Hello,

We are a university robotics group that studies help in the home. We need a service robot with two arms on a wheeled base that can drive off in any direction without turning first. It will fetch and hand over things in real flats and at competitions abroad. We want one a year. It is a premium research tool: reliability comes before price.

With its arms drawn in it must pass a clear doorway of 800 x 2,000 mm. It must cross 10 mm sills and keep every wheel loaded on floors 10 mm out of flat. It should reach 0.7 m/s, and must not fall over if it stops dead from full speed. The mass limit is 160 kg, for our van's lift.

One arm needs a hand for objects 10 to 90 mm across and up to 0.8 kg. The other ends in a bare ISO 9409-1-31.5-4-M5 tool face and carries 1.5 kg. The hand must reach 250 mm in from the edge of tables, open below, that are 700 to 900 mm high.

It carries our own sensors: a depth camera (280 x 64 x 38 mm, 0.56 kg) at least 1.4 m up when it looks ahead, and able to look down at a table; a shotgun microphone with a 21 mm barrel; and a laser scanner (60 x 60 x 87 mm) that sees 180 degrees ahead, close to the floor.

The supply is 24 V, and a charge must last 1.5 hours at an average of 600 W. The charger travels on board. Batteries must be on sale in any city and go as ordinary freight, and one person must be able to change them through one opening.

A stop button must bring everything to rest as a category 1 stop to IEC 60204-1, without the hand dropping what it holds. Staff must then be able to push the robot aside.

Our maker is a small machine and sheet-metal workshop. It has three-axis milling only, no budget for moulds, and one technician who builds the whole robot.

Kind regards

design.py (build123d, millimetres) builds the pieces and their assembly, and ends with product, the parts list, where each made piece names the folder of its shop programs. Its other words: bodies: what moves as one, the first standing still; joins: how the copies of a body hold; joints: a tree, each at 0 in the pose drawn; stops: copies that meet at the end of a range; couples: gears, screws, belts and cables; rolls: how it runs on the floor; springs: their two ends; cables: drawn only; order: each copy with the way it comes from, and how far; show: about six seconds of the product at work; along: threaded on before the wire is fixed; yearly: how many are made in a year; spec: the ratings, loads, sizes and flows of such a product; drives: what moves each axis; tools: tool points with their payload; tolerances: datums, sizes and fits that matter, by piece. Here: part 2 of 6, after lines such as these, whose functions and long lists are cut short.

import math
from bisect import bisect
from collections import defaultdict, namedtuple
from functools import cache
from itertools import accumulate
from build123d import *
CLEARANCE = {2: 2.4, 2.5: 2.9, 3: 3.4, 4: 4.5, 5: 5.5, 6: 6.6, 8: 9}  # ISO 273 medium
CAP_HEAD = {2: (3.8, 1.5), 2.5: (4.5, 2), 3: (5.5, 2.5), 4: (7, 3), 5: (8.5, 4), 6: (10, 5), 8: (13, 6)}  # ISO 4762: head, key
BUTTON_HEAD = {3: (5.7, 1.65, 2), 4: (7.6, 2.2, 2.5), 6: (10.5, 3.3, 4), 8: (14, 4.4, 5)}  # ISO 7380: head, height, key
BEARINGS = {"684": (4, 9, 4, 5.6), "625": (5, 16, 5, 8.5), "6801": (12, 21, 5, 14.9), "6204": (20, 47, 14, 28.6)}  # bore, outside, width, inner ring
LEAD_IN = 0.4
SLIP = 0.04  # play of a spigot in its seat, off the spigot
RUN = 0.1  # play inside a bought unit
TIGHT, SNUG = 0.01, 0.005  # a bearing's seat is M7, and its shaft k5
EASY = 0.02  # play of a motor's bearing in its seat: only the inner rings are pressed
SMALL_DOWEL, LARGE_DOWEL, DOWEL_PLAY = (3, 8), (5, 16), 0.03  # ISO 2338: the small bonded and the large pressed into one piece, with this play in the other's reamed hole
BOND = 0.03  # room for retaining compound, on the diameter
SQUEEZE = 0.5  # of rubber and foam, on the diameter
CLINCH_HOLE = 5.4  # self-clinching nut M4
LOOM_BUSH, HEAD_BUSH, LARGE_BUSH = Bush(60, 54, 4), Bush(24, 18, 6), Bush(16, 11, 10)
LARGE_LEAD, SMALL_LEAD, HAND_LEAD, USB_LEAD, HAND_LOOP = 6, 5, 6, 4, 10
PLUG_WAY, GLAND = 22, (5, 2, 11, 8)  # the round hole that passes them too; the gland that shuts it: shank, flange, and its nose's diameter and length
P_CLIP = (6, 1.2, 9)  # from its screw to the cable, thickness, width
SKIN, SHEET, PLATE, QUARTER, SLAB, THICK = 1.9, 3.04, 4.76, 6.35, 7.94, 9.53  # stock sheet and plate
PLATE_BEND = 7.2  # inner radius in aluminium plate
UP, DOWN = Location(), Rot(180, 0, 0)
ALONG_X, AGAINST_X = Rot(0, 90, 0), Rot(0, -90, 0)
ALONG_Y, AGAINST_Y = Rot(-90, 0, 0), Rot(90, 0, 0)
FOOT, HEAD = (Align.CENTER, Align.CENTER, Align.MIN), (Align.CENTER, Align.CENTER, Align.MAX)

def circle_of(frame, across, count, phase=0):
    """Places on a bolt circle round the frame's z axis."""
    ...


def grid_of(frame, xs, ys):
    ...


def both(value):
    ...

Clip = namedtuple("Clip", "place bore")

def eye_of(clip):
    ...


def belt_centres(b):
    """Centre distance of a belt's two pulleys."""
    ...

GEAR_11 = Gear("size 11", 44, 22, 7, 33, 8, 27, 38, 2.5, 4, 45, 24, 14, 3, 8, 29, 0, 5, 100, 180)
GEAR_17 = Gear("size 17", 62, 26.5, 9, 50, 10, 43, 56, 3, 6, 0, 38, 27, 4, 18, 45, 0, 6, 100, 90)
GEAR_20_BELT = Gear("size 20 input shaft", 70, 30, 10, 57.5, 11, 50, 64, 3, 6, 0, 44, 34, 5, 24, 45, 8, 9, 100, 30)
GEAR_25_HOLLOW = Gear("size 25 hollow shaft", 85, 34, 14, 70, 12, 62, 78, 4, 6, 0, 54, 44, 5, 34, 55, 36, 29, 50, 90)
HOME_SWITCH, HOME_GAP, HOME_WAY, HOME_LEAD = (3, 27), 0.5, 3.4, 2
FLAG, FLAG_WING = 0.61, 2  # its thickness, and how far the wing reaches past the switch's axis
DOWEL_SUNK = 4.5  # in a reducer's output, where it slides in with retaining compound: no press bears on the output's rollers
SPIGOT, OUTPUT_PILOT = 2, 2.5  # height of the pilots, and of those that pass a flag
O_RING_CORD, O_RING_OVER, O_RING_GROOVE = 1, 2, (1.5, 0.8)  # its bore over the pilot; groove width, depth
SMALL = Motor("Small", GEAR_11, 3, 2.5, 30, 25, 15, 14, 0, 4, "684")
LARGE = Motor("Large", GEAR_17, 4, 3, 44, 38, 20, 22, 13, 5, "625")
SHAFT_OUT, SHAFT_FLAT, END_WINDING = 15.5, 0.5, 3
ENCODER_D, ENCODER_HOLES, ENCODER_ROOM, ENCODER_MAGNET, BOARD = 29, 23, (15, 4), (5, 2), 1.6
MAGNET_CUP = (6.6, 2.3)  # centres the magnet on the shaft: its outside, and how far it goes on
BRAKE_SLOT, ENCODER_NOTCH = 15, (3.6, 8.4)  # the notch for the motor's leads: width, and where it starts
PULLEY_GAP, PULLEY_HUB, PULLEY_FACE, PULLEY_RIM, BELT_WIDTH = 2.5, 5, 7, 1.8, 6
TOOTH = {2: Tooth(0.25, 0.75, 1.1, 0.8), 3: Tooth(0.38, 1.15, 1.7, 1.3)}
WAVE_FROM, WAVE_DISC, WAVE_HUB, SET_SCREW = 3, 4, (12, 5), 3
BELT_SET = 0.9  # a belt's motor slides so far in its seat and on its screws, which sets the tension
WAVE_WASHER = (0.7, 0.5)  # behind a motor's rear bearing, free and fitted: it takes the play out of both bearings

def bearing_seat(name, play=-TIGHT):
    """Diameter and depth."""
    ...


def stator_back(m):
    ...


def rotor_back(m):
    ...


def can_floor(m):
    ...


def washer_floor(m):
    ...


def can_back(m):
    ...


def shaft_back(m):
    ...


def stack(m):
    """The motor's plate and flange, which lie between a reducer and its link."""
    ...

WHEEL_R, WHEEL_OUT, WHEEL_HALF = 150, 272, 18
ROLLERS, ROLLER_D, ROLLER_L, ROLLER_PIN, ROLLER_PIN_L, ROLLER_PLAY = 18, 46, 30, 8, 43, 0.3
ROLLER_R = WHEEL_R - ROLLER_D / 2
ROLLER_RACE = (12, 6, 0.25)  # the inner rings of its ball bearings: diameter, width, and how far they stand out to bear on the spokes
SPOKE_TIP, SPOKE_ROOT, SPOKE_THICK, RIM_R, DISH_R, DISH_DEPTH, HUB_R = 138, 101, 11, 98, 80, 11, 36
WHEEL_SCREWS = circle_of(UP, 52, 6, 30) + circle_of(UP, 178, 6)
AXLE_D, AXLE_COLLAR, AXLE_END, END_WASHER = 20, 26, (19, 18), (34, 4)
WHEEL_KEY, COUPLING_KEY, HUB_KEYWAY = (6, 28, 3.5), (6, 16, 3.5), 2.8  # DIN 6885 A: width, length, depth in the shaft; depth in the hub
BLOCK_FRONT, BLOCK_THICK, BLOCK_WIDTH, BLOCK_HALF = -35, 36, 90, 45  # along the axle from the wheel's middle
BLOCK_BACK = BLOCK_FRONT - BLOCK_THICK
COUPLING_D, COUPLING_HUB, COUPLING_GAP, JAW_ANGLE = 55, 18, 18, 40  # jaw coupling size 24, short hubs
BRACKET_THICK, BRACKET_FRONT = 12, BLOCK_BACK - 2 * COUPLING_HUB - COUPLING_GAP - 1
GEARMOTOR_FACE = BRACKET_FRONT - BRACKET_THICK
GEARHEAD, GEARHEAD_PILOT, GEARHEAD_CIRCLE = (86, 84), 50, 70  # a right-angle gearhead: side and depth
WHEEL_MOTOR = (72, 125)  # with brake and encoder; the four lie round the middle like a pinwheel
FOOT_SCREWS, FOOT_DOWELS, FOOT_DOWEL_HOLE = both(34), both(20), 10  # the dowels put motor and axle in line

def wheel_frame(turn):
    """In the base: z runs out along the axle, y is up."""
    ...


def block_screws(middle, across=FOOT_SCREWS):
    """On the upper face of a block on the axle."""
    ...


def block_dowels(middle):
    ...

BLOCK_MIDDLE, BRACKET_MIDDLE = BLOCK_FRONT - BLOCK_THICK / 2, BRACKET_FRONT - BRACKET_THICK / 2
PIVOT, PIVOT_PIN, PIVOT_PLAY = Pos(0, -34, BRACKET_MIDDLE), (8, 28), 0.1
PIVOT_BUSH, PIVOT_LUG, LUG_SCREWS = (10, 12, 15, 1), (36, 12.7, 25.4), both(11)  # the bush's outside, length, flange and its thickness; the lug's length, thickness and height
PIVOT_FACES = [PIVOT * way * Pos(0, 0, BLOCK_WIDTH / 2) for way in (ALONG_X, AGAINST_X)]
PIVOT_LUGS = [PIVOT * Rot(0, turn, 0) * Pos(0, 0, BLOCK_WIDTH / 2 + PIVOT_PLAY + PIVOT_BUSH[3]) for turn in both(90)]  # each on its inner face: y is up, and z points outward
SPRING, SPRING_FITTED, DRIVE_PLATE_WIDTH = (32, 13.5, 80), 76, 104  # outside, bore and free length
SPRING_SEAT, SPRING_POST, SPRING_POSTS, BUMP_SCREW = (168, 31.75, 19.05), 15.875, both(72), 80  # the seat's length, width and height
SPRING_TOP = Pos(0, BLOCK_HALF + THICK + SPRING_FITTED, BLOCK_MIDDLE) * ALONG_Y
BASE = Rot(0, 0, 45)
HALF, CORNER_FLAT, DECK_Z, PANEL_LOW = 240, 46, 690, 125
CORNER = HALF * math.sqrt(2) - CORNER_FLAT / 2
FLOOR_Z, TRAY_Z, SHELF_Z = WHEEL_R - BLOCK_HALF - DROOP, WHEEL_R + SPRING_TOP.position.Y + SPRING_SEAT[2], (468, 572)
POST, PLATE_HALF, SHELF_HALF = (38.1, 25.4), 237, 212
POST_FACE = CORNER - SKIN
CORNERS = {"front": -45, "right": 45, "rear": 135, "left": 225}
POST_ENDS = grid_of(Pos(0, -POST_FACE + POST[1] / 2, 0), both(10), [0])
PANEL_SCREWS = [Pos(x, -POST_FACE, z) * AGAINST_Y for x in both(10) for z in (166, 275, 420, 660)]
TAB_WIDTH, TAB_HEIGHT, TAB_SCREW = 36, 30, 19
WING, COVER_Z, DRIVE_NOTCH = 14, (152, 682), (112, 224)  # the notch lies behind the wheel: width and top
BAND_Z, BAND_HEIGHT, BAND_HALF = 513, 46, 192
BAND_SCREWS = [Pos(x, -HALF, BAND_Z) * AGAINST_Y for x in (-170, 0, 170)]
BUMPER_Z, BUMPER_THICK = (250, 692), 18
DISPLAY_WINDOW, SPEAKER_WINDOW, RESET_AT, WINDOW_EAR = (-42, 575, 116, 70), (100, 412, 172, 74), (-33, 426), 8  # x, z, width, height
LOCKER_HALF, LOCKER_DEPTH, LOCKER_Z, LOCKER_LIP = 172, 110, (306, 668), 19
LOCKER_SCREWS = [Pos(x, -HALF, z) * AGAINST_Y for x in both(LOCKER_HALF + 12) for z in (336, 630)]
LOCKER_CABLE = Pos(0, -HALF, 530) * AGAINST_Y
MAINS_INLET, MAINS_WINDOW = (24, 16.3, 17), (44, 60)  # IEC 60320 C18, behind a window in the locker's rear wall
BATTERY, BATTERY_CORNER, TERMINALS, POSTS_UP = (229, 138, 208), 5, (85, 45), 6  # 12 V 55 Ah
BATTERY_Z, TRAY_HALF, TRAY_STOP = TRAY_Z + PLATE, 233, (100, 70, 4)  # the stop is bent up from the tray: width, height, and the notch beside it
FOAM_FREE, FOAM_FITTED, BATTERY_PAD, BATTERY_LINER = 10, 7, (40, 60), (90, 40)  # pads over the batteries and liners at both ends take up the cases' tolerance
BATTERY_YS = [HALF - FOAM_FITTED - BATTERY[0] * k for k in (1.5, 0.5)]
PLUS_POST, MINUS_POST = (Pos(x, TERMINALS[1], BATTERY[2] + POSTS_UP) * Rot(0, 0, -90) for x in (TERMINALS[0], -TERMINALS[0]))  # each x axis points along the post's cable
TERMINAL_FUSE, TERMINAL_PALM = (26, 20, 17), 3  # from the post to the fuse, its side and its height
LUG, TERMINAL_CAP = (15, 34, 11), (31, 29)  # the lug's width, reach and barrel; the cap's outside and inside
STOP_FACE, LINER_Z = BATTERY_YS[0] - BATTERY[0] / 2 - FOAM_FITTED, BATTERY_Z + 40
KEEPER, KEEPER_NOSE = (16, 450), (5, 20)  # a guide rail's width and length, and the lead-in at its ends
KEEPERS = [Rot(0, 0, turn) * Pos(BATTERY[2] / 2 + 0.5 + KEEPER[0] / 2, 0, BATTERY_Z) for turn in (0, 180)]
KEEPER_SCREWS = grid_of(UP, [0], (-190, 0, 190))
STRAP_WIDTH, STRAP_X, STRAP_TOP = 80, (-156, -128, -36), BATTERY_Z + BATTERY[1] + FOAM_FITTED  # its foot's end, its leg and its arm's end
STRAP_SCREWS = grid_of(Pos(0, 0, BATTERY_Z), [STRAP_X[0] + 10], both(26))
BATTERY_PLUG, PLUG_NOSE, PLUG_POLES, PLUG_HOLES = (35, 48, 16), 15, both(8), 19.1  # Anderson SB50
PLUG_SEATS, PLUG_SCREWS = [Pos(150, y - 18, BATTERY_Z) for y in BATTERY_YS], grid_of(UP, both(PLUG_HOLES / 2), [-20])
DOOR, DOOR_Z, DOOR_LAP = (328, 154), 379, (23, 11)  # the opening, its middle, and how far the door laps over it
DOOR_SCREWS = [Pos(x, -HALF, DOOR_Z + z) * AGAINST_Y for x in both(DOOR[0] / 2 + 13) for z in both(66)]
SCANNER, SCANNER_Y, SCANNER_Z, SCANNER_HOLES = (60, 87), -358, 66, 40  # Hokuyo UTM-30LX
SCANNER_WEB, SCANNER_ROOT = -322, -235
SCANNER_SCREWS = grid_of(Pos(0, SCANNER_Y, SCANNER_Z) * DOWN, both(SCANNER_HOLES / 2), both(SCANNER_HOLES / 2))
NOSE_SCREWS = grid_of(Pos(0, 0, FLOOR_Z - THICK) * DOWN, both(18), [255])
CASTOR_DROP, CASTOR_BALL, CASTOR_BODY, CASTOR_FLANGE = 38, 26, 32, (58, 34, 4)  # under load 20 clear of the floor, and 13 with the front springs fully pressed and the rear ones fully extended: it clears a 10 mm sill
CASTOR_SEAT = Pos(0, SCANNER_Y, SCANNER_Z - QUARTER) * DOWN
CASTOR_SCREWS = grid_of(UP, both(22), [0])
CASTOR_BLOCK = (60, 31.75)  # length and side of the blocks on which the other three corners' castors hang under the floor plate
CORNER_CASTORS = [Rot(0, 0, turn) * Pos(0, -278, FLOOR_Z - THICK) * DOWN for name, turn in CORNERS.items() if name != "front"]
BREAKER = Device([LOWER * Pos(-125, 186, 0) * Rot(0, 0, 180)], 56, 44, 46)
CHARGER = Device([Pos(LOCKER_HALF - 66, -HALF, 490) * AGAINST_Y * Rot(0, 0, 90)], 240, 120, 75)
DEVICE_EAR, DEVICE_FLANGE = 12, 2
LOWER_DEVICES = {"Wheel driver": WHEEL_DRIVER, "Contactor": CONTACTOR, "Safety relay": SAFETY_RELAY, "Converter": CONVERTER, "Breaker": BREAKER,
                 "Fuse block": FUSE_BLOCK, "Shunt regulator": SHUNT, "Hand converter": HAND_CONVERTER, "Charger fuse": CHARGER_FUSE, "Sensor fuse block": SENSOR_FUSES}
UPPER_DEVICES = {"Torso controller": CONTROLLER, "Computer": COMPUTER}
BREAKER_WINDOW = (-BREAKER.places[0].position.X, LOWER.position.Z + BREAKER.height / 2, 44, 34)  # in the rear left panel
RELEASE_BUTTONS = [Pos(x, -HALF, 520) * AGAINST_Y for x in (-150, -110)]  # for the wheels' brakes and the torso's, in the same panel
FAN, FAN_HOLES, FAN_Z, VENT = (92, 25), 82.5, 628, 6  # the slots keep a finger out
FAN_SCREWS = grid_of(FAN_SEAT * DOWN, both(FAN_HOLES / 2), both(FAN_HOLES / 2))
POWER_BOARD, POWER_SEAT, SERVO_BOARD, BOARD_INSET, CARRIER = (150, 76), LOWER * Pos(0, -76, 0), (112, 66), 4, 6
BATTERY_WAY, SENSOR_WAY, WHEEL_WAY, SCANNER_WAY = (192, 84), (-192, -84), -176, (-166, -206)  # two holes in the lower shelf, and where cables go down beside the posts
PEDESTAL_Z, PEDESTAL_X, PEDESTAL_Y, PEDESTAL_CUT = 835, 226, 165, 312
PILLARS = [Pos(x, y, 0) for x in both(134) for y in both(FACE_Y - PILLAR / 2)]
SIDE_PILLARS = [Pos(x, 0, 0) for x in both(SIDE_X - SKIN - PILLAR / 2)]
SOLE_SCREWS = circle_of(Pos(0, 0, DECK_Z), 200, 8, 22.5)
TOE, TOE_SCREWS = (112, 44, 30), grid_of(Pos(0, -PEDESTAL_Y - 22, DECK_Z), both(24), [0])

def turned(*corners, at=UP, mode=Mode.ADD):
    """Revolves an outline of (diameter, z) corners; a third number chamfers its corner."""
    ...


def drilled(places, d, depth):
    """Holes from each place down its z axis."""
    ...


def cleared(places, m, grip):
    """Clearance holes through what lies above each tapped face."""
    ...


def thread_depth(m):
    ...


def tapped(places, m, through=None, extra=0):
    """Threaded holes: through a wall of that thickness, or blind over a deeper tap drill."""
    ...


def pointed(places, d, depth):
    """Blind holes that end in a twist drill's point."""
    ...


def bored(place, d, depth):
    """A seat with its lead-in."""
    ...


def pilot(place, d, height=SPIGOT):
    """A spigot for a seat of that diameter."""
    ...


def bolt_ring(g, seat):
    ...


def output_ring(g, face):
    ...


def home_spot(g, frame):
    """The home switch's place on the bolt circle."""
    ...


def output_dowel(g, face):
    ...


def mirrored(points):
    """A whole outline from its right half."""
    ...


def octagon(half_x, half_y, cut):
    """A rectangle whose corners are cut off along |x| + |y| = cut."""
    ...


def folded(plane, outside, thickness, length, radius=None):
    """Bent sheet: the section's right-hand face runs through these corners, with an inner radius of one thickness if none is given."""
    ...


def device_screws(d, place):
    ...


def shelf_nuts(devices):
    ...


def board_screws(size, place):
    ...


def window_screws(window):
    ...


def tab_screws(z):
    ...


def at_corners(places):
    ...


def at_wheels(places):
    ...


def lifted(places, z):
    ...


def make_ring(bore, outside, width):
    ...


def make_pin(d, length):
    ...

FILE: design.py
def make_grommet(b):
    with BuildPart() as grommet:
        turned((b.bore, -b.length), (b.hole + SQUEEZE, -b.length, 0.5), (b.hole + SQUEEZE, 0), (b.hole + 4, 0), (b.hole + 4, 1.5, 0.5), (b.bore, 1.5, 0.5))
    return grommet.part


def make_magnet(d, height):
    with BuildPart() as magnet:
        Cylinder(d / 2, height, align=FOOT)
    return magnet.part


def make_home_switch():
    return make_pin(*HOME_SWITCH)


def make_wave_washer(name):
    _, outside, _, land = BEARINGS[name]
    return make_ring((outside + land) / 2, outside - 0.2, WAVE_WASHER[0])


def make_p_clip(bore):
    _, thick, width = P_CLIP
    eye = eye_of(Clip(UP, bore))
    with BuildPart() as clip:
        with Locations((0, -width / 2, 0)):
            Box(width, eye[1] + width / 2, 2 * thick, align=(Align.CENTER, Align.MIN, Align.MIN))
        with Locations(Pos(*eye) * ALONG_X):
            Cylinder(bore / 2 + thick, width)
            Cylinder(bore / 2, width, mode=Mode.SUBTRACT)
        cleared([UP], 3, 2 * thick)
    return clip.part


def make_lead_gland():
    """It is laid round its lead and pushed into the hole, which draws it tight."""
    shank, flange, nose, length = GLAND
    with BuildPart() as gland:
        turned((SMALL_LEAD, -shank), (PLUG_WAY + SQUEEZE, -shank, 0.5), (PLUG_WAY + SQUEEZE, 0), (PLUG_WAY + 4, 0), (PLUG_WAY + 4, flange, 0.5), (nose, flange), (nose - 3, length), (SMALL_LEAD, length))
    return gland.part


def make_key(width, length, _):
    with BuildPart() as key:
        with BuildSketch():
            SlotOverall(length, width, rotation=90)
        extrude(amount=width)
    return key.part


def make_o_ring(g):
    with BuildPart() as ring:
        Torus((g.spigot + O_RING_OVER + O_RING_CORD) / 2, O_RING_CORD / 2)
    return ring.part


def make_device(d):
    """A bought box with cooling ribs, a mounting flange and a socket strip in its -y side."""
    with BuildPart() as device:
        Box(d.length + 2 * DEVICE_EAR, d.width, DEVICE_FLANGE, align=FOOT)
        Box(d.length, d.width, d.height, align=FOOT)
        with Locations((0, 0, d.height)), GridLocations(12, 0, int(d.length // 14), 1):
            Box(5, d.width - 10, 2, align=HEAD, mode=Mode.SUBTRACT)
        with Locations((0, -d.width / 2, d.height / 2)):
            Box(0.7 * d.length, 4, 0.4 * d.height, mode=Mode.SUBTRACT)
        cleared(device_screws(d, UP), 4, DEVICE_FLANGE)
    return device.part


def make_breaker():
    with BuildPart() as breaker:
        add(make_device(BREAKER))
        with Locations(Pos(0, 2 - BREAKER.width / 2, BREAKER.height / 2) * AGAINST_Y):
            Box(14, 6, 22, align=FOOT)
    return breaker.part


def make_charger():
    with BuildPart() as charger:
        add(make_device(CHARGER))
        with Locations(Pos(0, 2 - CHARGER.width / 2, CHARGER.height / 2) * ALONG_Y):
            Box(*MAINS_INLET, align=FOOT, mode=Mode.SUBTRACT)
    return charger.part


def make_fan():
    side, thick = FAN
    with BuildPart() as fan:
        with BuildSketch():
            RectangleRounded(side, side, 4)
            Circle(side / 2 - 2, mode=Mode.SUBTRACT)
            Circle(17)
        extrude(amount=thick)
        Box(side - 2, 4, 3, align=FOOT)
        with Locations(*(p * Pos(0, 0, 14) * Rot(40, 0, 0) for p in circle_of(UP, 55, 7))):
            Box(28, 18, 1.5)
        drilled(grid_of(Pos(0, 0, thick), both(FAN_HOLES / 2), both(FAN_HOLES / 2)), 4.3, thick)
    return fan.part


# ================================================================ reducers, motors and belts
def race_groove(g, d):
    middle = g.length - 1 - (g.race - 1) / 2
    return [(d, middle + 2), (d + 4, middle), (d, middle - 2)]


def make_circular_spline(g):
    """The reducer's fixed part: circular spline, outer race of the crossed rollers and, with an input shaft, its bearing cover."""
    seal, (wide, deep) = g.spigot + O_RING_OVER, O_RING_GROOVE
    cover = [(g.cup + 2 * RUN, 2), (g.shaft + RUN, 2), (g.shaft + RUN, -SPIGOT), (g.spigot - SLIP, -SPIGOT, LEAD_IN), (g.spigot - SLIP, 0)]
    seat = [(g.cup + 2 * RUN, SPIGOT + 0.3), (g.spigot, SPIGOT + 0.3), (g.spigot, 0, 0.3), (seal, 0), (seal, deep), (seal + 2 * wide, deep), (seal + 2 * wide, 0)]
    with BuildPart() as spline:
        turned(*(cover if g.shaft else seat), (g.od, 0, LEAD_IN), (g.od, g.ring), (g.body, g.ring), (g.body, g.length - 1, LEAD_IN), (g.flange + RUN, g.length - 1),
               *race_groove(g, g.flange + RUN), (g.flange + RUN, g.length - g.race), (g.cup + 1.5, g.length - g.race), (g.cup + 1.5, g.ring), (g.cup + 2 * RUN, g.ring))
        cleared(bolt_ring(g, UP), g.screw, g.ring)
        drilled([home_spot(g, UP) * DOWN], HOME_SWITCH[0] + 2 * BOND, g.ring)
    return spline.part


def make_flexspline(g):
    """The reducer's output: the thin cup on the inner race and flange."""
    back = g.length - g.race - 0.7
    with BuildPart() as cup:
        turned((g.cup - 1.2, WAVE_FROM), (g.cup, WAVE_FROM), (g.cup, back), (g.flange, back), *reversed(race_groove(g, g.flange)), (g.flange, g.length),
               (g.recess, g.length, 0.3), (g.recess, g.length - SPIGOT - 0.5), (g.bore, g.length - SPIGOT - 0.5), (g.bore, back - 0.8), (g.cup - 1.2, back - 0.8))
        drilled(output_ring(g, Pos(0, 0, g.length)), g.out_screw, g.race)
        drilled([output_dowel(g, Pos(0, 0, g.length))], SMALL_DOWEL[0] + BOND, DOWEL_SUNK)
    return cup.part


def home_flag(g):
    """A disc with a half wing, clamped between a reducer's output and its link and clocked by their dowel."""
    wing = g.circle / 2 + FLAG_WING
    with BuildPart() as flag:
        with BuildSketch():
            Circle(wing)
            Rectangle(2 * wing, wing, rotation=g.home, align=(Align.CENTER, Align.MAX), mode=Mode.SUBTRACT)
            Circle(g.flange / 2)
            Circle(g.recess / 2 + 0.1, mode=Mode.SUBTRACT)
        extrude(amount=-FLAG)
        drilled(output_ring(g, UP), CLEARANCE[g.out_screw], FLAG)
        drilled([output_dowel(g, UP)], SMALL_DOWEL[0] + 0.1, FLAG)
    return flag.part


def make_home_flag_11():
    return home_flag(GEAR_11)


def make_home_flag_17():
    return home_flag(GEAR_17)


def make_home_flag_20():
    return home_flag(GEAR_20_BELT)


def make_home_flag_25():
    return home_flag(GEAR_25_HOLLOW)


def wave_screw(m):
    return Pos(m.shaft / 2 - SHAFT_FLAT, 0, WAVE_FROM + WAVE_DISC + WAVE_HUB[1] / 2) * ALONG_X


def make_wave_generator(g, m=None):
    """The cam with its flexible bearing: on its own input shaft, or bored for the motor's."""
    cam, top, hollow = g.cup - 1.2 - RUN, WAVE_FROM + WAVE_DISC, g.bore if g.shaft > g.bore else 0
    with BuildPart() as wave:
        if g.shaft:
            turned((hollow, -SHAFT_OUT), (g.shaft, -SHAFT_OUT, 0.3), (g.shaft, WAVE_FROM), (cam, WAVE_FROM), (cam, top), (hollow, top))
            with Locations((g.shaft / 2, 0, -SHAFT_OUT)):
                Box(2 * SHAFT_FLAT, g.shaft, SHAFT_OUT - PULLEY_GAP, align=FOOT, mode=Mode.SUBTRACT)
        else:
            turned((m.shaft + 0.02, WAVE_FROM), (cam, WAVE_FROM), (cam, top), (WAVE_HUB[0], top), (WAVE_HUB[0], top + WAVE_HUB[1]), (m.shaft + 0.02, top + WAVE_HUB[1]))
            drilled([wave_screw(m) * Pos(0, 0, WAVE_HUB[0] / 2)], SET_SCREW, WAVE_HUB[0] / 2 + 1)
    return wave.part


def motor_plate(m):
    """Adapter flange: a pilot each way, and the front bearing's seat."""
    seat, width = bearing_seat(m.bearing, EASY)
    back, shoulder, g = -m.plate - SPIGOT, round(0.8 * seat, 1), m.gear
    with BuildPart() as plate:
        turned((seat, back, 0.3), (m.stator - SLIP, back, LEAD_IN), (m.stator - SLIP, -m.plate), (g.od, -m.plate, LEAD_IN), (g.od, 0, LEAD_IN), (g.spigot - SLIP, 0),
               (g.spigot - SLIP, SPIGOT, LEAD_IN), (shoulder, SPIGOT), (shoulder, back + width), (seat, back + width))
        drilled(bolt_ring(g, UP), g.screw + BELT_SET, m.plate)
        drilled([home_spot(g, UP)], HOME_WAY, m.plate)
    return plate.part


def lead_radius(m):
    """Where the motor's leads pass the can's back wall."""
    return 13 if m.brake else 10


def encoder_screws(m):
    return circle_of(Pos(0, 0, can_back(m)) * DOWN, ENCODER_HOLES, 2)


def motor_can(m):
    """Motor housing: stator seat, brake seat, rear bearing seat and the encoder's room, in line."""
    seat, _ = bearing_seat(m.bearing, EASY)
    floor, back, shoulder, g = can_floor(m), can_back(m), round(0.8 * seat, 1), m.gear
    with BuildPart() as can:
        turned((m.stator, -m.plate, LEAD_IN), (g.od, -m.plate, LEAD_IN), (g.od, -stack(m), LEAD_IN), (m.can - SLIP, -stack(m)), (m.can - SLIP, back, LEAD_IN),
               (ENCODER_ROOM[0], back), (ENCODER_ROOM[0], back + ENCODER_ROOM[1]), (shoulder, back + ENCODER_ROOM[1]), (shoulder, washer_floor(m)), (seat, washer_floor(m)),
               (seat, floor, 0.3), (m.stator - 2, floor), (m.stator - 2, stator_back(m) + END_WINDING), (m.stator, stator_back(m) + END_WINDING))
        drilled(bolt_ring(g, Pos(0, 0, -m.plate)), g.screw + BELT_SET, m.flange)
        drilled([home_spot(g, Pos(0, 0, -m.plate))], HOME_WAY, m.flange)
        tapped(encoder_screws(m), 2)
        drilled([Pos(0, lead_radius(m), floor)], 5.1 if m.brake else 2.6, floor - back)
    return can.part


def motor_shaft(m):
    with BuildPart() as shaft:
        turned((0, shaft_back(m)), (m.shaft + SNUG, shaft_back(m), 0.3), (m.shaft + SNUG, SHAFT_OUT, 0.3), (0, SHAFT_OUT))
        with Locations((m.shaft / 2, 0, SHAFT_OUT)):
            Box(2 * SHAFT_FLAT, m.shaft, SHAFT_OUT - PULLEY_GAP, align=HEAD, mode=Mode.SUBTRACT)
    return shaft.part


def magnet_cup(m):
    """Bored for shaft and magnet in one chucking; z = 0 is the shaft's end, on which the magnet lies."""
    (outside, on), (magnet, height) = MAGNET_CUP, ENCODER_MAGNET
    with BuildPart() as cup:
        turned((0, -on), (outside, -on), (outside, height), (0, height))
        drilled([UP], m.shaft + BOND, on)
        drilled([DOWN], magnet + BOND, height)
    return cup.part


def make_small_magnet_cup():
    return magnet_cup(SMALL)


def make_large_magnet_cup():
    return magnet_cup(LARGE)


def make_small_motor_plate():
    return motor_plate(SMALL)


def make_large_motor_plate():
    return motor_plate(LARGE)


def make_small_motor_can():
    return motor_can(SMALL)


def make_large_motor_can():
    return motor_can(LARGE)


def make_small_motor_shaft():
    return motor_shaft(SMALL)


def make_large_motor_shaft():
    return motor_shaft(LARGE)


def make_stator(m):
    back, front, gap = stator_back(m), stator_back(m) + m.stack, m.rotor + 0.8
    with BuildPart() as stator:
        turned((gap + 1, back), (m.stator - 3, back, 0.8), (m.stator - 3, back + END_WINDING), (m.stator - 0.06, back + END_WINDING), (m.stator - 0.06, front - END_WINDING),
               (m.stator - 3, front - END_WINDING), (m.stator - 3, front, 0.8), (gap + 1, front), (gap, front - END_WINDING), (gap, back + END_WINDING))
    return stator.part


def make_rotor(m):
    """Magnet ring on a hub, which is bonded to the shaft between the two bearings."""
    back, front, hub, bore = stator_back(m) + END_WINDING, stator_back(m) + m.stack - END_WINDING, m.shaft + 1.6, m.shaft + BOND
    start, end = rotor_back(m), -m.plate - SPIGOT
    with BuildPart() as rotor:
        turned((bore, start), (hub, start), (hub, back), (m.rotor, back), (m.rotor, front), (hub, front), (hub, end), (bore, end))
    return rotor.part


def make_brake_coil():
    floor, d, hub = can_floor(LARGE), LARGE.stator - 2.06, LARGE.shaft + 6
    with BuildPart() as coil:
        turned((hub, floor), (d, floor, LEAD_IN), (d, floor + 13), (hub, floor + 13), (hub, floor + 11.5), (d - 5, floor + 11.5), (d - 5, floor + 9), (hub, floor + 9))
        for start, height in ((BRAKE_SLOT, LARGE.brake), (lead_radius(LARGE) - 2, 8)):
            with Locations((0, start, floor)):
                Box(3, d, height, align=(Align.CENTER, Align.MIN, Align.MIN), mode=Mode.SUBTRACT)
    return coil.part


def make_brake_disc():
    floor, bore = can_floor(LARGE), LARGE.shaft + 1.6 + BOND
    with BuildPart() as disc:
        turned((bore, floor + 6), (bore + 3, floor + 6), (bore + 3, floor + 9.1), (LARGE.stator - 9, floor + 9.1), (LARGE.stator - 9, floor + 11.4), (bore, floor + 11.4))
    return disc.part


def make_encoder_board():
    with BuildPart() as board:
        Cylinder(ENCODER_D / 2, BOARD, align=FOOT)
        drilled(circle_of(Pos(0, 0, BOARD), ENCODER_HOLES, 2), 2.2, BOARD)
        with BuildSketch():
            with Locations((0, -ENCODER_NOTCH[1])):
                SlotOverall(ENCODER_D, ENCODER_NOTCH[0], rotation=90, align=(Align.MAX, Align.CENTER))
        extrude(amount=BOARD, mode=Mode.SUBTRACT)
    return board.part


def pulley_radius(pitch, teeth):
    return pitch * teeth / math.tau - TOOTH[pitch].line


def pulley_screw(bore):
    return Pos(bore / 2 - SHAFT_FLAT, 0, PULLEY_GAP + PULLEY_HUB / 2) * ALONG_X


def make_pulley(pitch, teeth, bore, flanged=False):
    """The motor's pulley guides the belt between two flanges; the reducer's has an open end, over which the belt slides on."""
    r, low, tooth = pulley_radius(pitch, teeth), PULLEY_GAP + PULLEY_HUB, TOOTH[pitch]
    rim, top = 2 * (r + PULLEY_RIM), low + PULLEY_FACE if flanged else SHAFT_OUT
    end = [(2 * r, top), (rim, top), (rim, SHAFT_OUT)] if flanged else [(2 * r, top, LEAD_IN)]
    with BuildPart() as pulley:
        turned((0, PULLEY_GAP), (rim, PULLEY_GAP), (rim, low), (2 * r, low), *end, (0, SHAFT_OUT))
        with Locations((0, 0, low)), PolarLocations(r, teeth):
            Box(2 * tooth.depth, tooth.width, top - low, align=FOOT, mode=Mode.SUBTRACT)
        drilled([Pos(0, 0, SHAFT_OUT)], bore + 0.02, SHAFT_OUT)
        drilled([pulley_screw(bore) * Pos(0, 0, r + 2)], SET_SCREW, r + 3)
    return pulley.part


def round_two(first, second, centres, mode=Mode.ADD):
    """In a sketch: the outline round a circle at the origin and another along +x."""
    lean = math.asin((first - second) / centres)
    a, b = (Vector(x + r * math.sin(lean), r * math.cos(lean)) for x, r in ((0, first), (centres, second)))
    a2, b2 = Vector(a.X, -a.Y), Vector(b.X, -b.Y)
    edges = [Edge.make_three_point_arc(a, (-first, 0), a2), Edge.make_line(a2, b2), Edge.make_three_point_arc(b2, (centres + second, 0), b), Edge.make_line(b, a)]
    add(Face(Wire(edges)), mode=mode)


def make_belt(b):
    large, small, back, centres = pulley_radius(b.pitch, b.wheel), pulley_radius(b.pitch, b.pinion), TOOTH[b.pitch].back, belt_centres(b)
    with BuildPart() as belt:
        with BuildSketch():
            round_two(large + back, small + back, centres)
            round_two(large, small, centres, Mode.SUBTRACT)
        extrude(amount=BELT_WIDTH / 2, both=True)
    return belt.part


# ================================================================ wheels
def wheel_half(threaded):
    """Half a wheel: dish, hub and a spoke between each two rollers; the rollers' pins lie in a groove of the flat side."""
    gap = ROLLER_L + 2 * ROLLER_PLAY
    with BuildPart() as half:
        with BuildSketch():
            Circle(SPOKE_TIP)
            with PolarLocations(SPOKE_ROOT + 25, ROLLERS, 180 / ROLLERS):
                RectangleRounded(50, gap, 3.3, mode=Mode.SUBTRACT)
        extrude(amount=SPOKE_THICK)
        Cylinder(RIM_R, WHEEL_HALF, align=FOOT)
        turned((2 * HUB_R, WHEEL_HALF), (2 * DISH_R, WHEEL_HALF), (2 * DISH_R, WHEEL_HALF - DISH_DEPTH), (2 * HUB_R, WHEEL_HALF - DISH_DEPTH), mode=Mode.SUBTRACT)
        with BuildSketch():
            RegularPolygon(ROLLER_R + ROLLER_PIN / 2, ROLLERS, major_radius=False)
            RegularPolygon(ROLLER_R - ROLLER_PIN / 2, ROLLERS, major_radius=False, mode=Mode.SUBTRACT)
        extrude(amount=ROLLER_PIN / 2, mode=Mode.SUBTRACT)
        bored(Pos(0, 0, WHEEL_HALF), AXLE_D, WHEEL_HALF)
        Box(AXLE_D / 2 + HUB_KEYWAY, WHEEL_KEY[0], WHEEL_HALF, align=(Align.MIN, Align.CENTER, Align.MIN), mode=Mode.SUBTRACT)
        if threaded:
            tapped(lifted(WHEEL_SCREWS, WHEEL_HALF), 6, WHEEL_HALF)
        else:
            cleared(WHEEL_SCREWS, 6, WHEEL_HALF)
    return half.part


def make_outer_wheel_half():
    return wheel_half(False)


def make_inner_wheel_half():
    return wheel_half(True)


def make_roller():
    """A barrel whose crown is the wheel's own circle, on two ball bearings."""
    end, (race, width, _) = ROLLER_L / 2, ROLLER_RACE
    drop = WHEEL_R - math.sqrt(WHEEL_R**2 - end**2)
    with BuildPart() as roller:
        with BuildSketch(Plane.XZ) as outline:
            with BuildLine():
                crown = ThreePointArc((ROLLER_D / 2 - drop, -end), (ROLLER_D / 2, 0), (ROLLER_D / 2 - drop, end))
                Polyline(crown @ 1, (ROLLER_PIN / 2 + RUN / 2, end), (ROLLER_PIN / 2 + RUN / 2, -end), crown @ 0)
            make_face()
            fillet(outline.vertices().group_by(Axis.X)[-1], 2.5)
        revolve(axis=Axis.Z)
        drilled([way * Pos(0, 0, end) for way in (UP, DOWN)], race + RUN, width + RUN)
    return roller.part


def make_roller_pin():
    """The pin with the bearings' inner rings, which take the roller's thrust to the spokes."""
    race, width, proud = ROLLER_RACE
    with BuildPart() as pin:
        Cylinder(ROLLER_PIN / 2, ROLLER_PIN_L)
        with Locations(*(way * Pos(0, 0, ROLLER_L / 2 - width) for way in (UP, DOWN))):
            Cylinder(race / 2, width + proud, align=FOOT)
    return pin.part


def key_seat(key, d, z):
    """Where a key lies on a shaft of that diameter."""
    return Pos(d / 2 - key[2], 0, z) * ALONG_X * Rot(0, 0, 90)


WHEEL_KEY_SEAT = key_seat(WHEEL_KEY, AXLE_D, 0)
COUPLING_KEY_SEAT = key_seat(COUPLING_KEY, AXLE_END[0], BLOCK_BACK - AXLE_END[1] / 2)


def make_axle():
    tip, end = WHEEL_HALF - 0.5, BLOCK_BACK - AXLE_END[1]
    with BuildPart() as axle:
        turned((0, tip), (AXLE_D - 0.02, tip, 0.5), (AXLE_D - 0.02, -WHEEL_HALF), (AXLE_COLLAR, -WHEEL_HALF, 0.5), (AXLE_COLLAR, BLOCK_FRONT, 0.5), (AXLE_D + TIGHT, BLOCK_FRONT),
               (AXLE_D + TIGHT, BLOCK_BACK + 0.2, 0.3), (AXLE_END[0] - 0.02, BLOCK_BACK + 0.2), (AXLE_END[0] - 0.02, end, 0.5), (0, end))
        tapped([Pos(0, 0, tip)], 8)
        for key, seat in ((WHEEL_KEY, WHEEL_KEY_SEAT), (COUPLING_KEY, COUPLING_KEY_SEAT)):
            with BuildSketch(Plane(seat)):
                SlotOverall(key[1], key[0], rotation=90)
            extrude(amount=key[0], mode=Mode.SUBTRACT)
    return axle.part


def make_end_washer():
    with BuildPart() as washer:
        turned((CLEARANCE[8], 0), (END_WASHER[0], 0, LEAD_IN), (END_WASHER[0], END_WASHER[1], 1), (CLEARANCE[8], END_WASHER[1]))
    return washer.part


def make_bearing_block():
    seat, width = bearing_seat("6204")
    with BuildPart() as block:
        with BuildSketch(Plane.XY.offset(BLOCK_BACK)):
            RectangleRounded(BLOCK_WIDTH, 2 * BLOCK_HALF, 3)
            Circle(round(seat - 6) / 2, mode=Mode.SUBTRACT)
        extrude(amount=BLOCK_THICK)
        bored(Pos(0, 0, BLOCK_FRONT), seat, width)
        bored(Pos(0, 0, BLOCK_BACK) * DOWN, seat, width)
        tapped(block_screws(BLOCK_MIDDLE), 8)
        pointed(block_dowels(BLOCK_MIDDLE), LARGE_DOWEL[0] + DOWEL_PLAY, FOOT_DOWEL_HOLE)
    return block.part


GEARMOTOR_SCREWS = circle_of(Pos(0, 0, GEARMOTOR_FACE), GEARHEAD_CIRCLE, 4, 45)


def make_motor_bracket():
    with BuildPart() as bracket:
        with BuildSketch(Plane.XY.offset(GEARMOTOR_FACE)):
            RectangleRounded(BLOCK_WIDTH, 2 * BLOCK_HALF, 3)
        extrude(amount=BRACKET_THICK)
        bored(Pos(0, 0, GEARMOTOR_FACE) * DOWN, GEARHEAD_PILOT, BRACKET_THICK)
        cleared(GEARMOTOR_SCREWS, 6, BRACKET_THICK)
        tapped(block_screws(BRACKET_MIDDLE), 6)
        pointed(block_dowels(BRACKET_MIDDLE), LARGE_DOWEL[0] + DOWEL_PLAY, FOOT_DOWEL_HOLE)
        pointed(PIVOT_FACES, PIVOT_PIN[0], PIVOT_PIN[1] / 2 + 1)
    return bracket.part


DRIVE_DOWELS = block_dowels(BLOCK_MIDDLE) + block_dowels(BRACKET_MIDDLE)


def make_drive_plate():
    """Joins bearing block and motor bracket into one swing arm."""
    with BuildPart() as plate:
        with BuildSketch(Plane.XZ.offset(-BLOCK_HALF - THICK)):
            with Locations((0, (BLOCK_FRONT + GEARMOTOR_FACE - 3) / 2)):
                RectangleRounded(DRIVE_PLATE_WIDTH, BLOCK_FRONT - GEARMOTOR_FACE + 3, 4)
        extrude(amount=THICK)
        cleared(block_screws(BLOCK_MIDDLE), 8, THICK)
        cleared(block_screws(BRACKET_MIDDLE), 6, THICK)
        drilled([p * DOWN for p in DRIVE_DOWELS], LARGE_DOWEL[0], THICK)
    return plate.part


LUG_FOOT = FLOOR_Z - WHEEL_R - PIVOT.position.Y
LUG_FEET = [Pos(x, LUG_FOOT, PIVOT_LUG[1] / 2) * AGAINST_Y for x in LUG_SCREWS]


def make_pivot_lug():
    length, thick, height = PIVOT_LUG
    with BuildPart() as lug:
        with Locations((0, LUG_FOOT + height / 2, 0)):
            Box(length, height, thick, align=FOOT)
        drilled([DOWN], PIVOT_BUSH[0], thick)
        tapped(LUG_FEET, 6)
    return lug.part


def make_pivot_bush():
    (outside, length, flange, thick), bore = PIVOT_BUSH, PIVOT_PIN[0] + 0.06
    with BuildPart() as bush:
        turned((bore, -thick, 0.3), (flange, -thick), (flange, 0), (outside + 0.04, 0), (outside + 0.04, length - thick, LEAD_IN), (bore, length - thick))
    return bush.part


def make_wheel_spring():  # at its fitted length
    return make_ring(SPRING[1], SPRING[0], SPRING_FITTED)


def make_spring_seat():
    """A bar on two posts: the springs press it up, and it carries the bump screw and the battery tray."""
    with BuildPart() as seat:
        Box(*SPRING_SEAT, align=FOOT)
        cleared(grid_of(UP, SPRING_POSTS, [0]), 8, SPRING_SEAT[2])
        tapped(grid_of(DOWN, (0, *FOOT_SCREWS), [0]), 8, SPRING_SEAT[2])
    return seat.part


SPRING_POST_LENGTH = TRAY_Z - SPRING_SEAT[2] - FLOOR_Z
SPRING_POST_TOPS = grid_of(SPRING_TOP, SPRING_POSTS, [0])
SPRING_POST_FEET = [p * DOWN * Pos(0, 0, SPRING_POST_LENGTH) for p in SPRING_POST_TOPS]


def make_spring_post():
    with BuildPart() as post:
        Box(SPRING_POST, SPRING_POST, SPRING_POST_LENGTH, align=HEAD)
        tapped([UP, DOWN * Pos(0, 0, SPRING_POST_LENGTH)], 8)
    return post.part


def make_gearmotor():
    (side, depth), (d, length), face = GEARHEAD, WHEEL_MOTOR, GEARMOTOR_FACE
    with BuildPart() as motor:
        with BuildSketch(Plane.XY.offset(face)):
            RectangleRounded(side, side, 5)
        extrude(amount=-depth)
        turned((0, 0), (d, 0), (d, length - 20, 1), (d - 14, length - 20), (d - 14, length, 2), (0, length), at=Pos(-side / 2, 0, face - depth / 2) * AGAINST_X)
        pilot(Pos(0, 0, face), GEARHEAD_PILOT, 3)
        drilled([Pos(0, 0, face + 3)], 25 + RUN, 23)
        drilled(GEARMOTOR_SCREWS, 6, thread_depth(6))
    return motor.part


def make_gearmotor_shaft():
    tip = BRACKET_FRONT + 1 + COUPLING_HUB
    with BuildPart() as shaft:
        turned((0, GEARMOTOR_FACE - 20 + RUN), (25, GEARMOTOR_FACE - 20 + RUN), (25, BRACKET_FRONT + 1), (AXLE_END[0] - 0.02, BRACKET_FRONT + 1), (AXLE_END[0] - 0.02, tip, 0.5), (0, tip))
        with BuildSketch(Plane(key_seat(COUPLING_KEY, AXLE_END[0], tip - COUPLING_HUB / 2))):
            SlotOverall(COUPLING_KEY[1], COUPLING_KEY[0], rotation=90)
        extrude(amount=COUPLING_KEY[0])
    return shaft.part


COUPLING_SCREW = Pos(-AXLE_END[0] / 2 + 0.01, 0, COUPLING_HUB / 2) * AGAINST_X


def jaws(phase, height):
    """Three jaws of the coupling, from 3 mm outside its bore outward."""
    with BuildSketch(Plane.XY.offset(COUPLING_HUB)) as sectors:
        with PolarLocations(0, 3, phase):
            Polygon((0, 0), (COUPLING_D, -COUPLING_D * math.tan(math.radians(JAW_ANGLE / 2))), (COUPLING_D, COUPLING_D * math.tan(math.radians(JAW_ANGLE / 2))), align=None)
        Circle(COUPLING_D / 2, mode=Mode.INTERSECT)
        Circle(AXLE_END[0] / 2 + 3, mode=Mode.SUBTRACT)
    return extrude(sectors.sketch, height, mode=Mode.PRIVATE)


def make_coupling_hub():
    with BuildPart() as hub:
        turned((AXLE_END[0], 0), (AXLE_COLLAR, 0), (AXLE_COLLAR, 1), (COUPLING_D, 1), (COUPLING_D, COUPLING_HUB), (AXLE_END[0], COUPLING_HUB))
        add(jaws(30, COUPLING_GAP - 1))
        Box(AXLE_END[0] / 2 + HUB_KEYWAY, COUPLING_KEY[0], COUPLING_HUB, align=(Align.MIN, Align.CENTER, Align.MIN), mode=Mode.SUBTRACT)
        drilled([COUPLING_SCREW * Pos(0, 0, COUPLING_D / 2)], 5, COUPLING_D / 2 + 1)
    return hub.part

def make_coupling_spider():
    with BuildPart() as spider:
        turned((AXLE_END[0], COUPLING_HUB), (COUPLING_D - 1, COUPLING_HUB), (COUPLING_D - 1, COUPLING_HUB + COUPLING_GAP), (AXLE_END[0], COUPLING_HUB + COUPLING_GAP))
        for phase in both(30):
            add(jaws(phase, COUPLING_GAP), mode=Mode.SUBTRACT)
    return spider.part


# ================================================================ base
def base_plate(half, corner, low, thickness):
    with BuildSketch(Plane.XY.offset(low)) as outline:
        Polygon(*octagon(half, half, corner * math.sqrt(2)), align=None)
    extrude(outline.sketch, thickness, dir=(0, 0, 1))


FLOOR_LUG_SCREWS = [lug * p for lug in PIVOT_LUGS for p in LUG_FEET]
FLOOR_POST_SCREWS = [p * DOWN for p in lifted(at_corners(POST_ENDS), FLOOR_Z)]
DECK_SCREWS = lifted(at_corners(POST_ENDS), DECK_Z - THICK)
# At the tray's sides the spring seats' screws hold it too; under the batteries their heads lie in holes
TRAY_SCREWS, TRAY_HEADS = ([wheel_frame(turn) * p * Pos(0, 0, SPRING_SEAT[2]) for turn in turns for p in SPRING_POST_TOPS] for turns in ((90, 270), (0, 180)))


def make_floor_plate():
    with BuildPart() as plate:
        base_plate(PLATE_HALF, POST_FACE - 1, FLOOR_Z - THICK, THICK)
        cleared(at_wheels(SPRING_POST_FEET), 8, THICK)
        cleared(at_wheels(FLOOR_LUG_SCREWS) + FLOOR_POST_SCREWS, 6, THICK)
        tapped([BASE.inverse() * p for p in NOSE_SCREWS] + [castor * p for castor in CORNER_CASTORS for p in CASTOR_SCREWS], 6, THICK)
    return plate.part


def make_deck():
    with BuildPart() as deck:
        base_plate(PLATE_HALF, POST_FACE - 1, DECK_Z - THICK, THICK)
        drilled([Pos(0, 0, DECK_Z)], LOOM_BUSH.hole, THICK)
        cleared(DECK_SCREWS, 6, THICK)
        tapped([BASE.inverse() * p for p in SOLE_SCREWS + TOE_SCREWS], 8, THICK)
        drilled([BASE.inverse() * p for p in lifted(PILLARS + SIDE_PILLARS, DECK_Z)], 15, THICK)
    return deck.part


def make_post():
    with BuildPart() as post:
        with Locations((0, -POST_FACE + POST[1] / 2, FLOOR_Z)):
            Box(*POST, DECK_Z - THICK - FLOOR_Z, align=FOOT)
        tapped(lifted(POST_ENDS, DECK_Z - THICK) + [p * DOWN for p in lifted(POST_ENDS, FLOOR_Z)], 6)
        tapped(PANEL_SCREWS, 4)
        tapped([p for z in SHELF_Z for p in tab_screws(z)], 5)
    return post.part


def make_battery_tray():
    (width, height, notch), root = TRAY_STOP, STOP_FACE + 16
    with BuildPart() as tray:
        base_plate(TRAY_HALF, POST_FACE - POST[1] - 30, TRAY_Z, PLATE)
        with Locations((0, root, TRAY_Z)):
            Box(width + 2 * notch, TRAY_HALF + root, PLATE, align=(Align.CENTER, Align.MAX, Align.MIN), mode=Mode.SUBTRACT)
        folded(Plane.YZ.offset(-width / 2), [(STOP_FACE - PLATE, TRAY_Z + height), (STOP_FACE - PLATE, TRAY_Z), (root, TRAY_Z)], PLATE, width, PLATE_BEND)
        cleared(TRAY_SCREWS, 8, PLATE)
        drilled(lifted(TRAY_HEADS, PLATE), BUTTON_HEAD[8][0] + 2, PLATE)
        tapped([rail * p for rail in KEEPERS for p in KEEPER_SCREWS] + [Pos(0, y, 0) * p for y in BATTERY_YS for p in STRAP_SCREWS], 4, PLATE)
        tapped([seat * p for seat in PLUG_SEATS for p in PLUG_SCREWS], 3, PLATE)
    return tray.part


def make_battery_keeper():
    """One of the two rails between which the batteries slide."""
    (width, length), (step, nose) = KEEPER, KEEPER_NOSE
    side = [(width / 2, length / 2), (step - width / 2, length / 2), (-width / 2, length / 2 - nose)]
    with BuildPart() as keeper:
        with BuildSketch():
            Polygon(*side, *((x, -y) for x, y in reversed(side)), align=None)
        extrude(amount=QUARTER)
        cleared(KEEPER_SCREWS, 4, QUARTER)
    return keeper.part


def make_battery_liner():
    with BuildPart() as liner:
        Box(*BATTERY_LINER, FOAM_FREE, align=FOOT)
    return liner.part


def make_battery_strap():
    """An arm that reaches over a battery from behind, and leaves its terminals' side open."""
    foot, leg, arm = STRAP_X
    with BuildPart() as strap:
        folded(Plane.XZ.offset(-STRAP_WIDTH / 2), [(foot, BATTERY_Z), (leg, BATTERY_Z), (leg, STRAP_TOP), (arm, STRAP_TOP)], SHEET, STRAP_WIDTH)
        cleared(STRAP_SCREWS, 4, SHEET)
    return strap.part


def make_battery_pad():
    with BuildPart() as pad:
        Box(*BATTERY_PAD, FOAM_FREE, align=HEAD)
    return pad.part


BATTERY_POSTS = [PLUS_POST, MINUS_POST]


def make_battery():
    with BuildPart() as battery:
        with BuildSketch():
            RectangleRounded(*BATTERY[:2], BATTERY_CORNER)
        extrude(amount=BATTERY[2])
        with Locations(*BATTERY_POSTS):
            Cylinder(8, POSTS_UP, align=HEAD)
        drilled(BATTERY_POSTS, 6, thread_depth(6))
    return battery.part


def make_terminal_fuse():
    reach, side, height = TERMINAL_FUSE
    with BuildPart() as fuse:
        with Locations((reach / 2, 0, 0)):
            Box(reach + side, side, TERMINAL_PALM, align=FOOT)
        with Locations((reach, 0, 0)):
            Box(side, side, height, align=FOOT)
        cleared([UP], 6, TERMINAL_PALM)
    return fuse.part


def make_cable_lug():
    width, reach, barrel = LUG
    with BuildPart() as lug:
        with BuildSketch():
            SlotCenterPoint((width / 2, 0), (width, 0), width)
        extrude(amount=TERMINAL_PALM)
        turned((0, 0), (barrel, 0), (barrel, 16), (8, 16), (8, 3), (0, 3), at=Pos(reach - 16, 0, barrel / 2 - 1) * ALONG_X)
        cleared([UP], 6, TERMINAL_PALM)
    return lug.part


def make_terminal_cap():
    """A rubber cap on the terminal's screw; its skirt is open over the lug."""
    (outside, inside), head, roof = TERMINAL_CAP, CAP_HEAD[6][0] - SQUEEZE, TERMINAL_PALM + 6
    with BuildPart() as cap:
        turned((0, roof), (head, roof), (head, TERMINAL_PALM + 1, LEAD_IN), (head + 5, TERMINAL_PALM + 1), (head + 5, roof), (inside, roof), (inside, 1 - POSTS_UP), (outside, 1 - POSTS_UP),
               (outside, roof + 2, 1), (0, roof + 2))
        with Locations((0, 0, TERMINAL_PALM + 0.5)):
            Box(outside, TERMINAL_FUSE[1] + 1, 2 * POSTS_UP, align=(Align.MIN, Align.CENTER, Align.MAX), mode=Mode.SUBTRACT)
    return cap.part


def make_battery_plug():
    """Half of a genderless connector: the other half is the same, turned over."""
    width, length, height = BATTERY_PLUG
    with BuildPart() as plug:
        with Locations((0, (PLUG_NOSE - length) / 2, 0)):
            Box(width, length, height, align=FOOT)
        with Locations((0, 0, height / 2)):
            Box(width, PLUG_NOSE, height, align=FOOT, mode=Mode.SUBTRACT)
        drilled(lifted(PLUG_SCREWS, height), 3.7, height)
    return plug.part


def shelf(z, devices, bush, ways, screws=()):
    """A shelf with a tab bent up at each post, and holes for the looms."""
    reach = POST_FACE - POST[1]
    with BuildPart() as plate:
        base_plate(SHELF_HALF, reach - 16, z, SHEET)
        for turn in CORNERS.values():
            folded(Plane(Rot(0, 0, turn) * Plane.YZ.offset(-TAB_WIDTH / 2).location), [(-reach, z + TAB_HEIGHT), (-reach, z), (20 - reach, z)], SHEET, TAB_WIDTH)
        cleared(at_corners(tab_screws(z)), 5, SHEET)
        drilled([Pos(*way, z + SHEET) for way in ways], bush.hole, SHEET)
        drilled(shelf_nuts(devices), CLINCH_HOLE, SHEET)
        if screws:
            tapped(screws, 3, SHEET)
    return plate.part


LOWER_WAYS, UPPER_WAYS = (HEAD_BUSH, [BATTERY_WAY, SENSOR_WAY]), (LOOM_BUSH, [(0, 0)])


def make_lower_shelf():
    return shelf(SHELF_Z[0], LOWER_DEVICES, *LOWER_WAYS, board_screws(POWER_BOARD, POWER_SEAT))


def make_upper_shelf():
    return shelf(SHELF_Z[1], UPPER_DEVICES, *UPPER_WAYS)


def panel():
    """A side of the box: its edges turn in by 45 degrees and lie on the posts. It lifts off the axle, with the wheel left on."""
    edge, lip = HALF - CORNER_FLAT / math.sqrt(2), (CORNER_FLAT / 2 - 1) / math.sqrt(2)
    folded(Plane.XY.offset(PANEL_LOW), [(-edge - lip, lip - HALF), (-edge, -HALF), (edge, -HALF), (edge + lip, lip - HALF)], SKIN, DECK_Z - PANEL_LOW)
    cleared([Rot(0, 0, turn) * p for turn in both(45) for p in PANEL_SCREWS if p.position.X * turn < 0], 4, SKIN)
    with BuildSketch(Plane.XZ.offset(HALF)) as notch:
        with Locations((0, PANEL_LOW)):
            RectangleRounded(DRIVE_NOTCH[0], 2 * (DRIVE_NOTCH[1] - PANEL_LOW), 8)
    extrude(notch.sketch, -SKIN, mode=Mode.SUBTRACT)


def make_fan_panel():
    with BuildPart() as side:
        panel()
        with BuildSketch(Plane.XZ.offset(HALF)):
            with Locations(BREAKER_WINDOW[:2]):
                RectangleRounded(*BREAKER_WINDOW[2:], 6)
            with Locations((0, DOOR_Z)):
                RectangleRounded(*DOOR, 6)
            for z in range(-36, 37, 9):
                with Locations((0, FAN_Z + z)):
                    SlotOverall(round(2 * math.sqrt((FAN[0] / 2 - 2) ** 2 - z**2)), VENT)
        extrude(amount=-SKIN, mode=Mode.SUBTRACT)
        cleared(FAN_SCREWS, 4, SKIN)
        drilled(RELEASE_BUTTONS, 16.2, SKIN)
        drilled(DOOR_SCREWS, CLINCH_HOLE, SKIN)
    return side.part


def make_battery_door():
    with BuildPart() as door:
        with BuildSketch(Plane.XZ.offset(HALF)):
            with Locations((0, DOOR_Z)):
                RectangleRounded(*(side + 2 * lap for side, lap in zip(DOOR, DOOR_LAP)), 8)
        extrude(amount=SKIN)
        cleared(DOOR_SCREWS, 4, SKIN)
    return door.part


def make_band_panel():
    with BuildPart() as side:
        panel()
        drilled(BAND_SCREWS, CLINCH_HOLE, SKIN)
    return side.part


def make_window_panel():
    with BuildPart() as side:
        panel()
        for window in (DISPLAY_WINDOW, SPEAKER_WINDOW):
            with BuildSketch(Plane.XZ.offset(HALF)):
                with Locations(window[:2]):
                    RectangleRounded(*window[2:], 2)
            extrude(amount=-SKIN, mode=Mode.SUBTRACT)
            cleared(window_screws(window), 3, SKIN)
        drilled([Pos(RESET_AT[0], -HALF, RESET_AT[1]) * AGAINST_Y], 16.2, SKIN)
    return side.part


LOCKER_NUTS = LOCKER_SCREWS + device_screws(CHARGER, CHARGER.places[0])


def make_locker_panel():
    with BuildPart() as side:
        panel()
        drilled(LOCKER_NUTS, CLINCH_HOLE, SKIN)
        drilled([LOCKER_CABLE], LARGE_BUSH.hole, SKIN)
    return side.part


def make_corner_cover():
    edge, wing, face = CORNER_FLAT / 2 + SKIN * math.tan(math.pi / 8) + 0.3, WING / math.sqrt(2), CORNER + SKIN
    with BuildPart() as cover:
        folded(Plane.XY.offset(COVER_Z[0]), [(-edge - wing, wing - face), (-edge, -face), (edge, -face), (edge + wing, wing - face)], SKIN, COVER_Z[1] - COVER_Z[0])
        cleared([p * Pos(0, 0, SKIN) for p in PANEL_SCREWS], 4, SKIN)
    return cover.part


def make_band():
    with BuildPart() as band:
        with BuildSketch(Plane.XZ.offset(HALF)):
            with Locations((0, BAND_Z)):
                RectangleRounded(2 * BAND_HALF, BAND_HEIGHT, 1)
        extrude(amount=SKIN)
        cleared(BAND_SCREWS, 4, SKIN)
    return band.part


def make_bumper():
    """A self-adhesive rubber corner guard, punched over the corner cover's screws."""
    face = CORNER + SKIN
    with BuildPart() as bumper:
        with BuildSketch(Plane.XY.offset(BUMPER_Z[0])) as outline:
            Polygon(*mirrored([(22, -face), (35, 13 - face), (38, 8 - face), (20, -face - BUMPER_THICK)]), align=None)
            fillet(outline.vertices().group_by(Axis.Y)[0], 14)
        extrude(amount=BUMPER_Z[1] - BUMPER_Z[0], dir=(0, 0, 1))
        drilled([p * Pos(0, 0, 2 * SKIN + BUMPER_THICK) for p in PANEL_SCREWS], 9, BUMPER_THICK)
        add(make_corner_cover(), mode=Mode.SUBTRACT)
    return bumper.part


def make_locker():
    """A hat over the charger, with a flap bent in at the top; air comes in from below, and the mains plug from behind."""
    front, (low, top) = -HALF - LOCKER_DEPTH, LOCKER_Z
    with BuildPart() as locker:
        half = [(LOCKER_HALF, front), (LOCKER_HALF, -HALF - SKIN), (LOCKER_HALF + LOCKER_LIP, -HALF - SKIN)]
        folded(Plane.XY.offset(low), [*((-x, y) for x, y in reversed(half)), *half], SKIN, top - low - 4 * SKIN)
        flap = LOCKER_HALF - 3 * SKIN
        folded(Plane.YZ.offset(-flap), [(-HALF - 1, top), (front, top), (front, top - 20)], SKIN, 2 * flap)
        cleared(LOCKER_SCREWS, 4, SKIN)
        with BuildSketch(Plane.XZ.offset(-front)):
            with Locations((0, top - 70)), GridLocations(130, 2 * VENT, 2, 4):
                SlotOverall(110, VENT)
        extrude(amount=-SKIN, mode=Mode.SUBTRACT)
        with BuildSketch(Plane.YZ.offset(LOCKER_HALF)):
            with Locations((-HALF - CHARGER.height / 2, CHARGER.places[0].position.Z)):
                RectangleRounded(*MAINS_WINDOW, 6)
        extrude(amount=-SKIN, mode=Mode.SUBTRACT)
    return locker.part


def window_unit(window, depth):
    x, z, width, height = window
    with Locations(Pos(x, -HALF + SKIN, z) * ALONG_Y):
        Box(width, height + 4 * WINDOW_EAR, 6, align=FOOT)
        Box(width, height, depth, align=FOOT)
    drilled(window_screws(window), 3, 6)


def make_display():
    with BuildPart() as display:
        window_unit(DISPLAY_WINDOW, 16)
    return display.part


def make_loudspeaker():
    x, z, width, height = SPEAKER_WINDOW
    with BuildPart() as speaker:
        window_unit(SPEAKER_WINDOW, 48)
        with Locations(Pos(x, -HALF + SKIN, z) * ALONG_Y), GridLocations(0, 12, 1, 5):
            Box(width - 16, 5, 2, align=FOOT, mode=Mode.SUBTRACT)
    return speaker.part


def make_panel_unit(hole, head, height):
    """A button, key switch or lamp whose threaded barrel goes through a panel."""
    with BuildPart() as unit:
        turned((0, -26), (hole - 2, -26), (hole - 2, -12), (hole, -12), (hole, 0), (head, 0), (head, height), (0, height))
        fillet(unit.edges().sort_by(Axis.Z)[-1], 0.7 * min(height, head / 2))
    return unit.part


def make_panel_nut(hole):
    with BuildPart() as nut:
        with BuildSketch():
            RegularPolygon(hole / 2 + 2.5, 6, major_radius=False)
            Circle(hole / 2, mode=Mode.SUBTRACT)
        extrude(amount=4)
    return nut.part


def make_scanner_bracket():
    low, top = SCANNER_Z - QUARTER, FLOOR_Z - THICK - QUARTER
    with BuildPart() as bracket:
        folded(Plane.YZ.offset(-SCANNER[0] / 2), [(SCANNER_Y - SCANNER[0] / 2, low), (SCANNER_WEB + 8, low), (SCANNER_WEB + 8 + top - low, top), (SCANNER_ROOT, top)], QUARTER, SCANNER[0])
        cleared(NOSE_SCREWS, 6, QUARTER)
        cleared(SCANNER_SCREWS, 3, QUARTER)
        tapped([CASTOR_SEAT * p for p in CASTOR_SCREWS], 6, QUARTER)
    return bracket.part


def make_scanner():
    side, height = SCANNER
    with BuildPart() as scanner:
        with BuildSketch():
            RectangleRounded(side, side, 6)
        extrude(amount=0.55 * height)
        turned((0, 0), (side - 6, 0), (side - 6, 0.6 * height), (side - 16, height - 10), (side - 10, height - 10), (side - 10, height, 2), (0, height))
        drilled([Pos(0, -SCANNER_Y, -SCANNER_Z) * p for p in SCANNER_SCREWS], 3, thread_depth(3))
    return scanner.part


def make_castor():
    """A ball castor that catches its corner before the robot can tip over."""
    with BuildPart() as castor:
        with BuildSketch():
            SlotOverall(*CASTOR_FLANGE[:2])
        extrude(amount=CASTOR_FLANGE[2])
        turned((0, 0), (CASTOR_BODY, 0), (CASTOR_BODY, CASTOR_DROP - 8, 3), (0, CASTOR_DROP - 8))
        with Locations((0, 0, CASTOR_DROP - CASTOR_BALL / 2)):
            Sphere(CASTOR_BALL / 2)
        cleared(CASTOR_SCREWS, 6, CASTOR_FLANGE[2])
    return castor.part


def make_castor_block():
    length, side = CASTOR_BLOCK
    with BuildPart() as block:
        Box(length, side, side, align=FOOT)
        cleared(CASTOR_SCREWS, 6, side)
    return block.part


def plain_board(size):
    with BuildPart() as board:
        Box(*size, BOARD, align=FOOT)
        drilled(board_screws(size, Pos(0, 0, BOARD)), 3.2, BOARD)
    return board.part


def board_carrier(size, props=()):
    """A frame with a spacer under each of the board's holes, and props beside its terminals."""
    with BuildPart() as carrier:
        with BuildSketch():
            RectangleRounded(*size, BOARD_INSET)
            RectangleRounded(size[0] - 4 * BOARD_INSET, size[1] - 4 * BOARD_INSET, BOARD_INSET, mode=Mode.SUBTRACT)
        extrude(amount=2)
        with Locations(*board_screws(size, UP)):
            Cylinder(BOARD_INSET - 0.5, CARRIER, align=FOOT)
        if props:
            with Locations(*props):
                Cylinder(2.5, CARRIER, align=FOOT)
        cleared(board_screws(size, UP), 3, CARRIER)
    return carrier.part


def make_power_board():
    return plain_board(POWER_BOARD)


def make_servo_board():
    return plain_board(SERVO_BOARD)


def make_power_board_carrier():
    return board_carrier(POWER_BOARD, [(-37, 35), (8, 35), (-22.5, -35), (22.5, -35)])


def make_servo_board_carrier():
    return board_carrier(SERVO_BOARD)


# ================================================================ pedestal
def pedestal_plate(low):
    with BuildSketch(Plane.XY.offset(low)) as outline:
        Polygon(*octagon(PEDESTAL_X, PEDESTAL_Y, PEDESTAL_CUT), align=None)
        fillet(outline.vertices(), 6)
    extrude(outline.sketch, THICK, dir=(0, 0, 1))
    cleared(lifted(PILLARS + SIDE_PILLARS, low), 8, THICK)
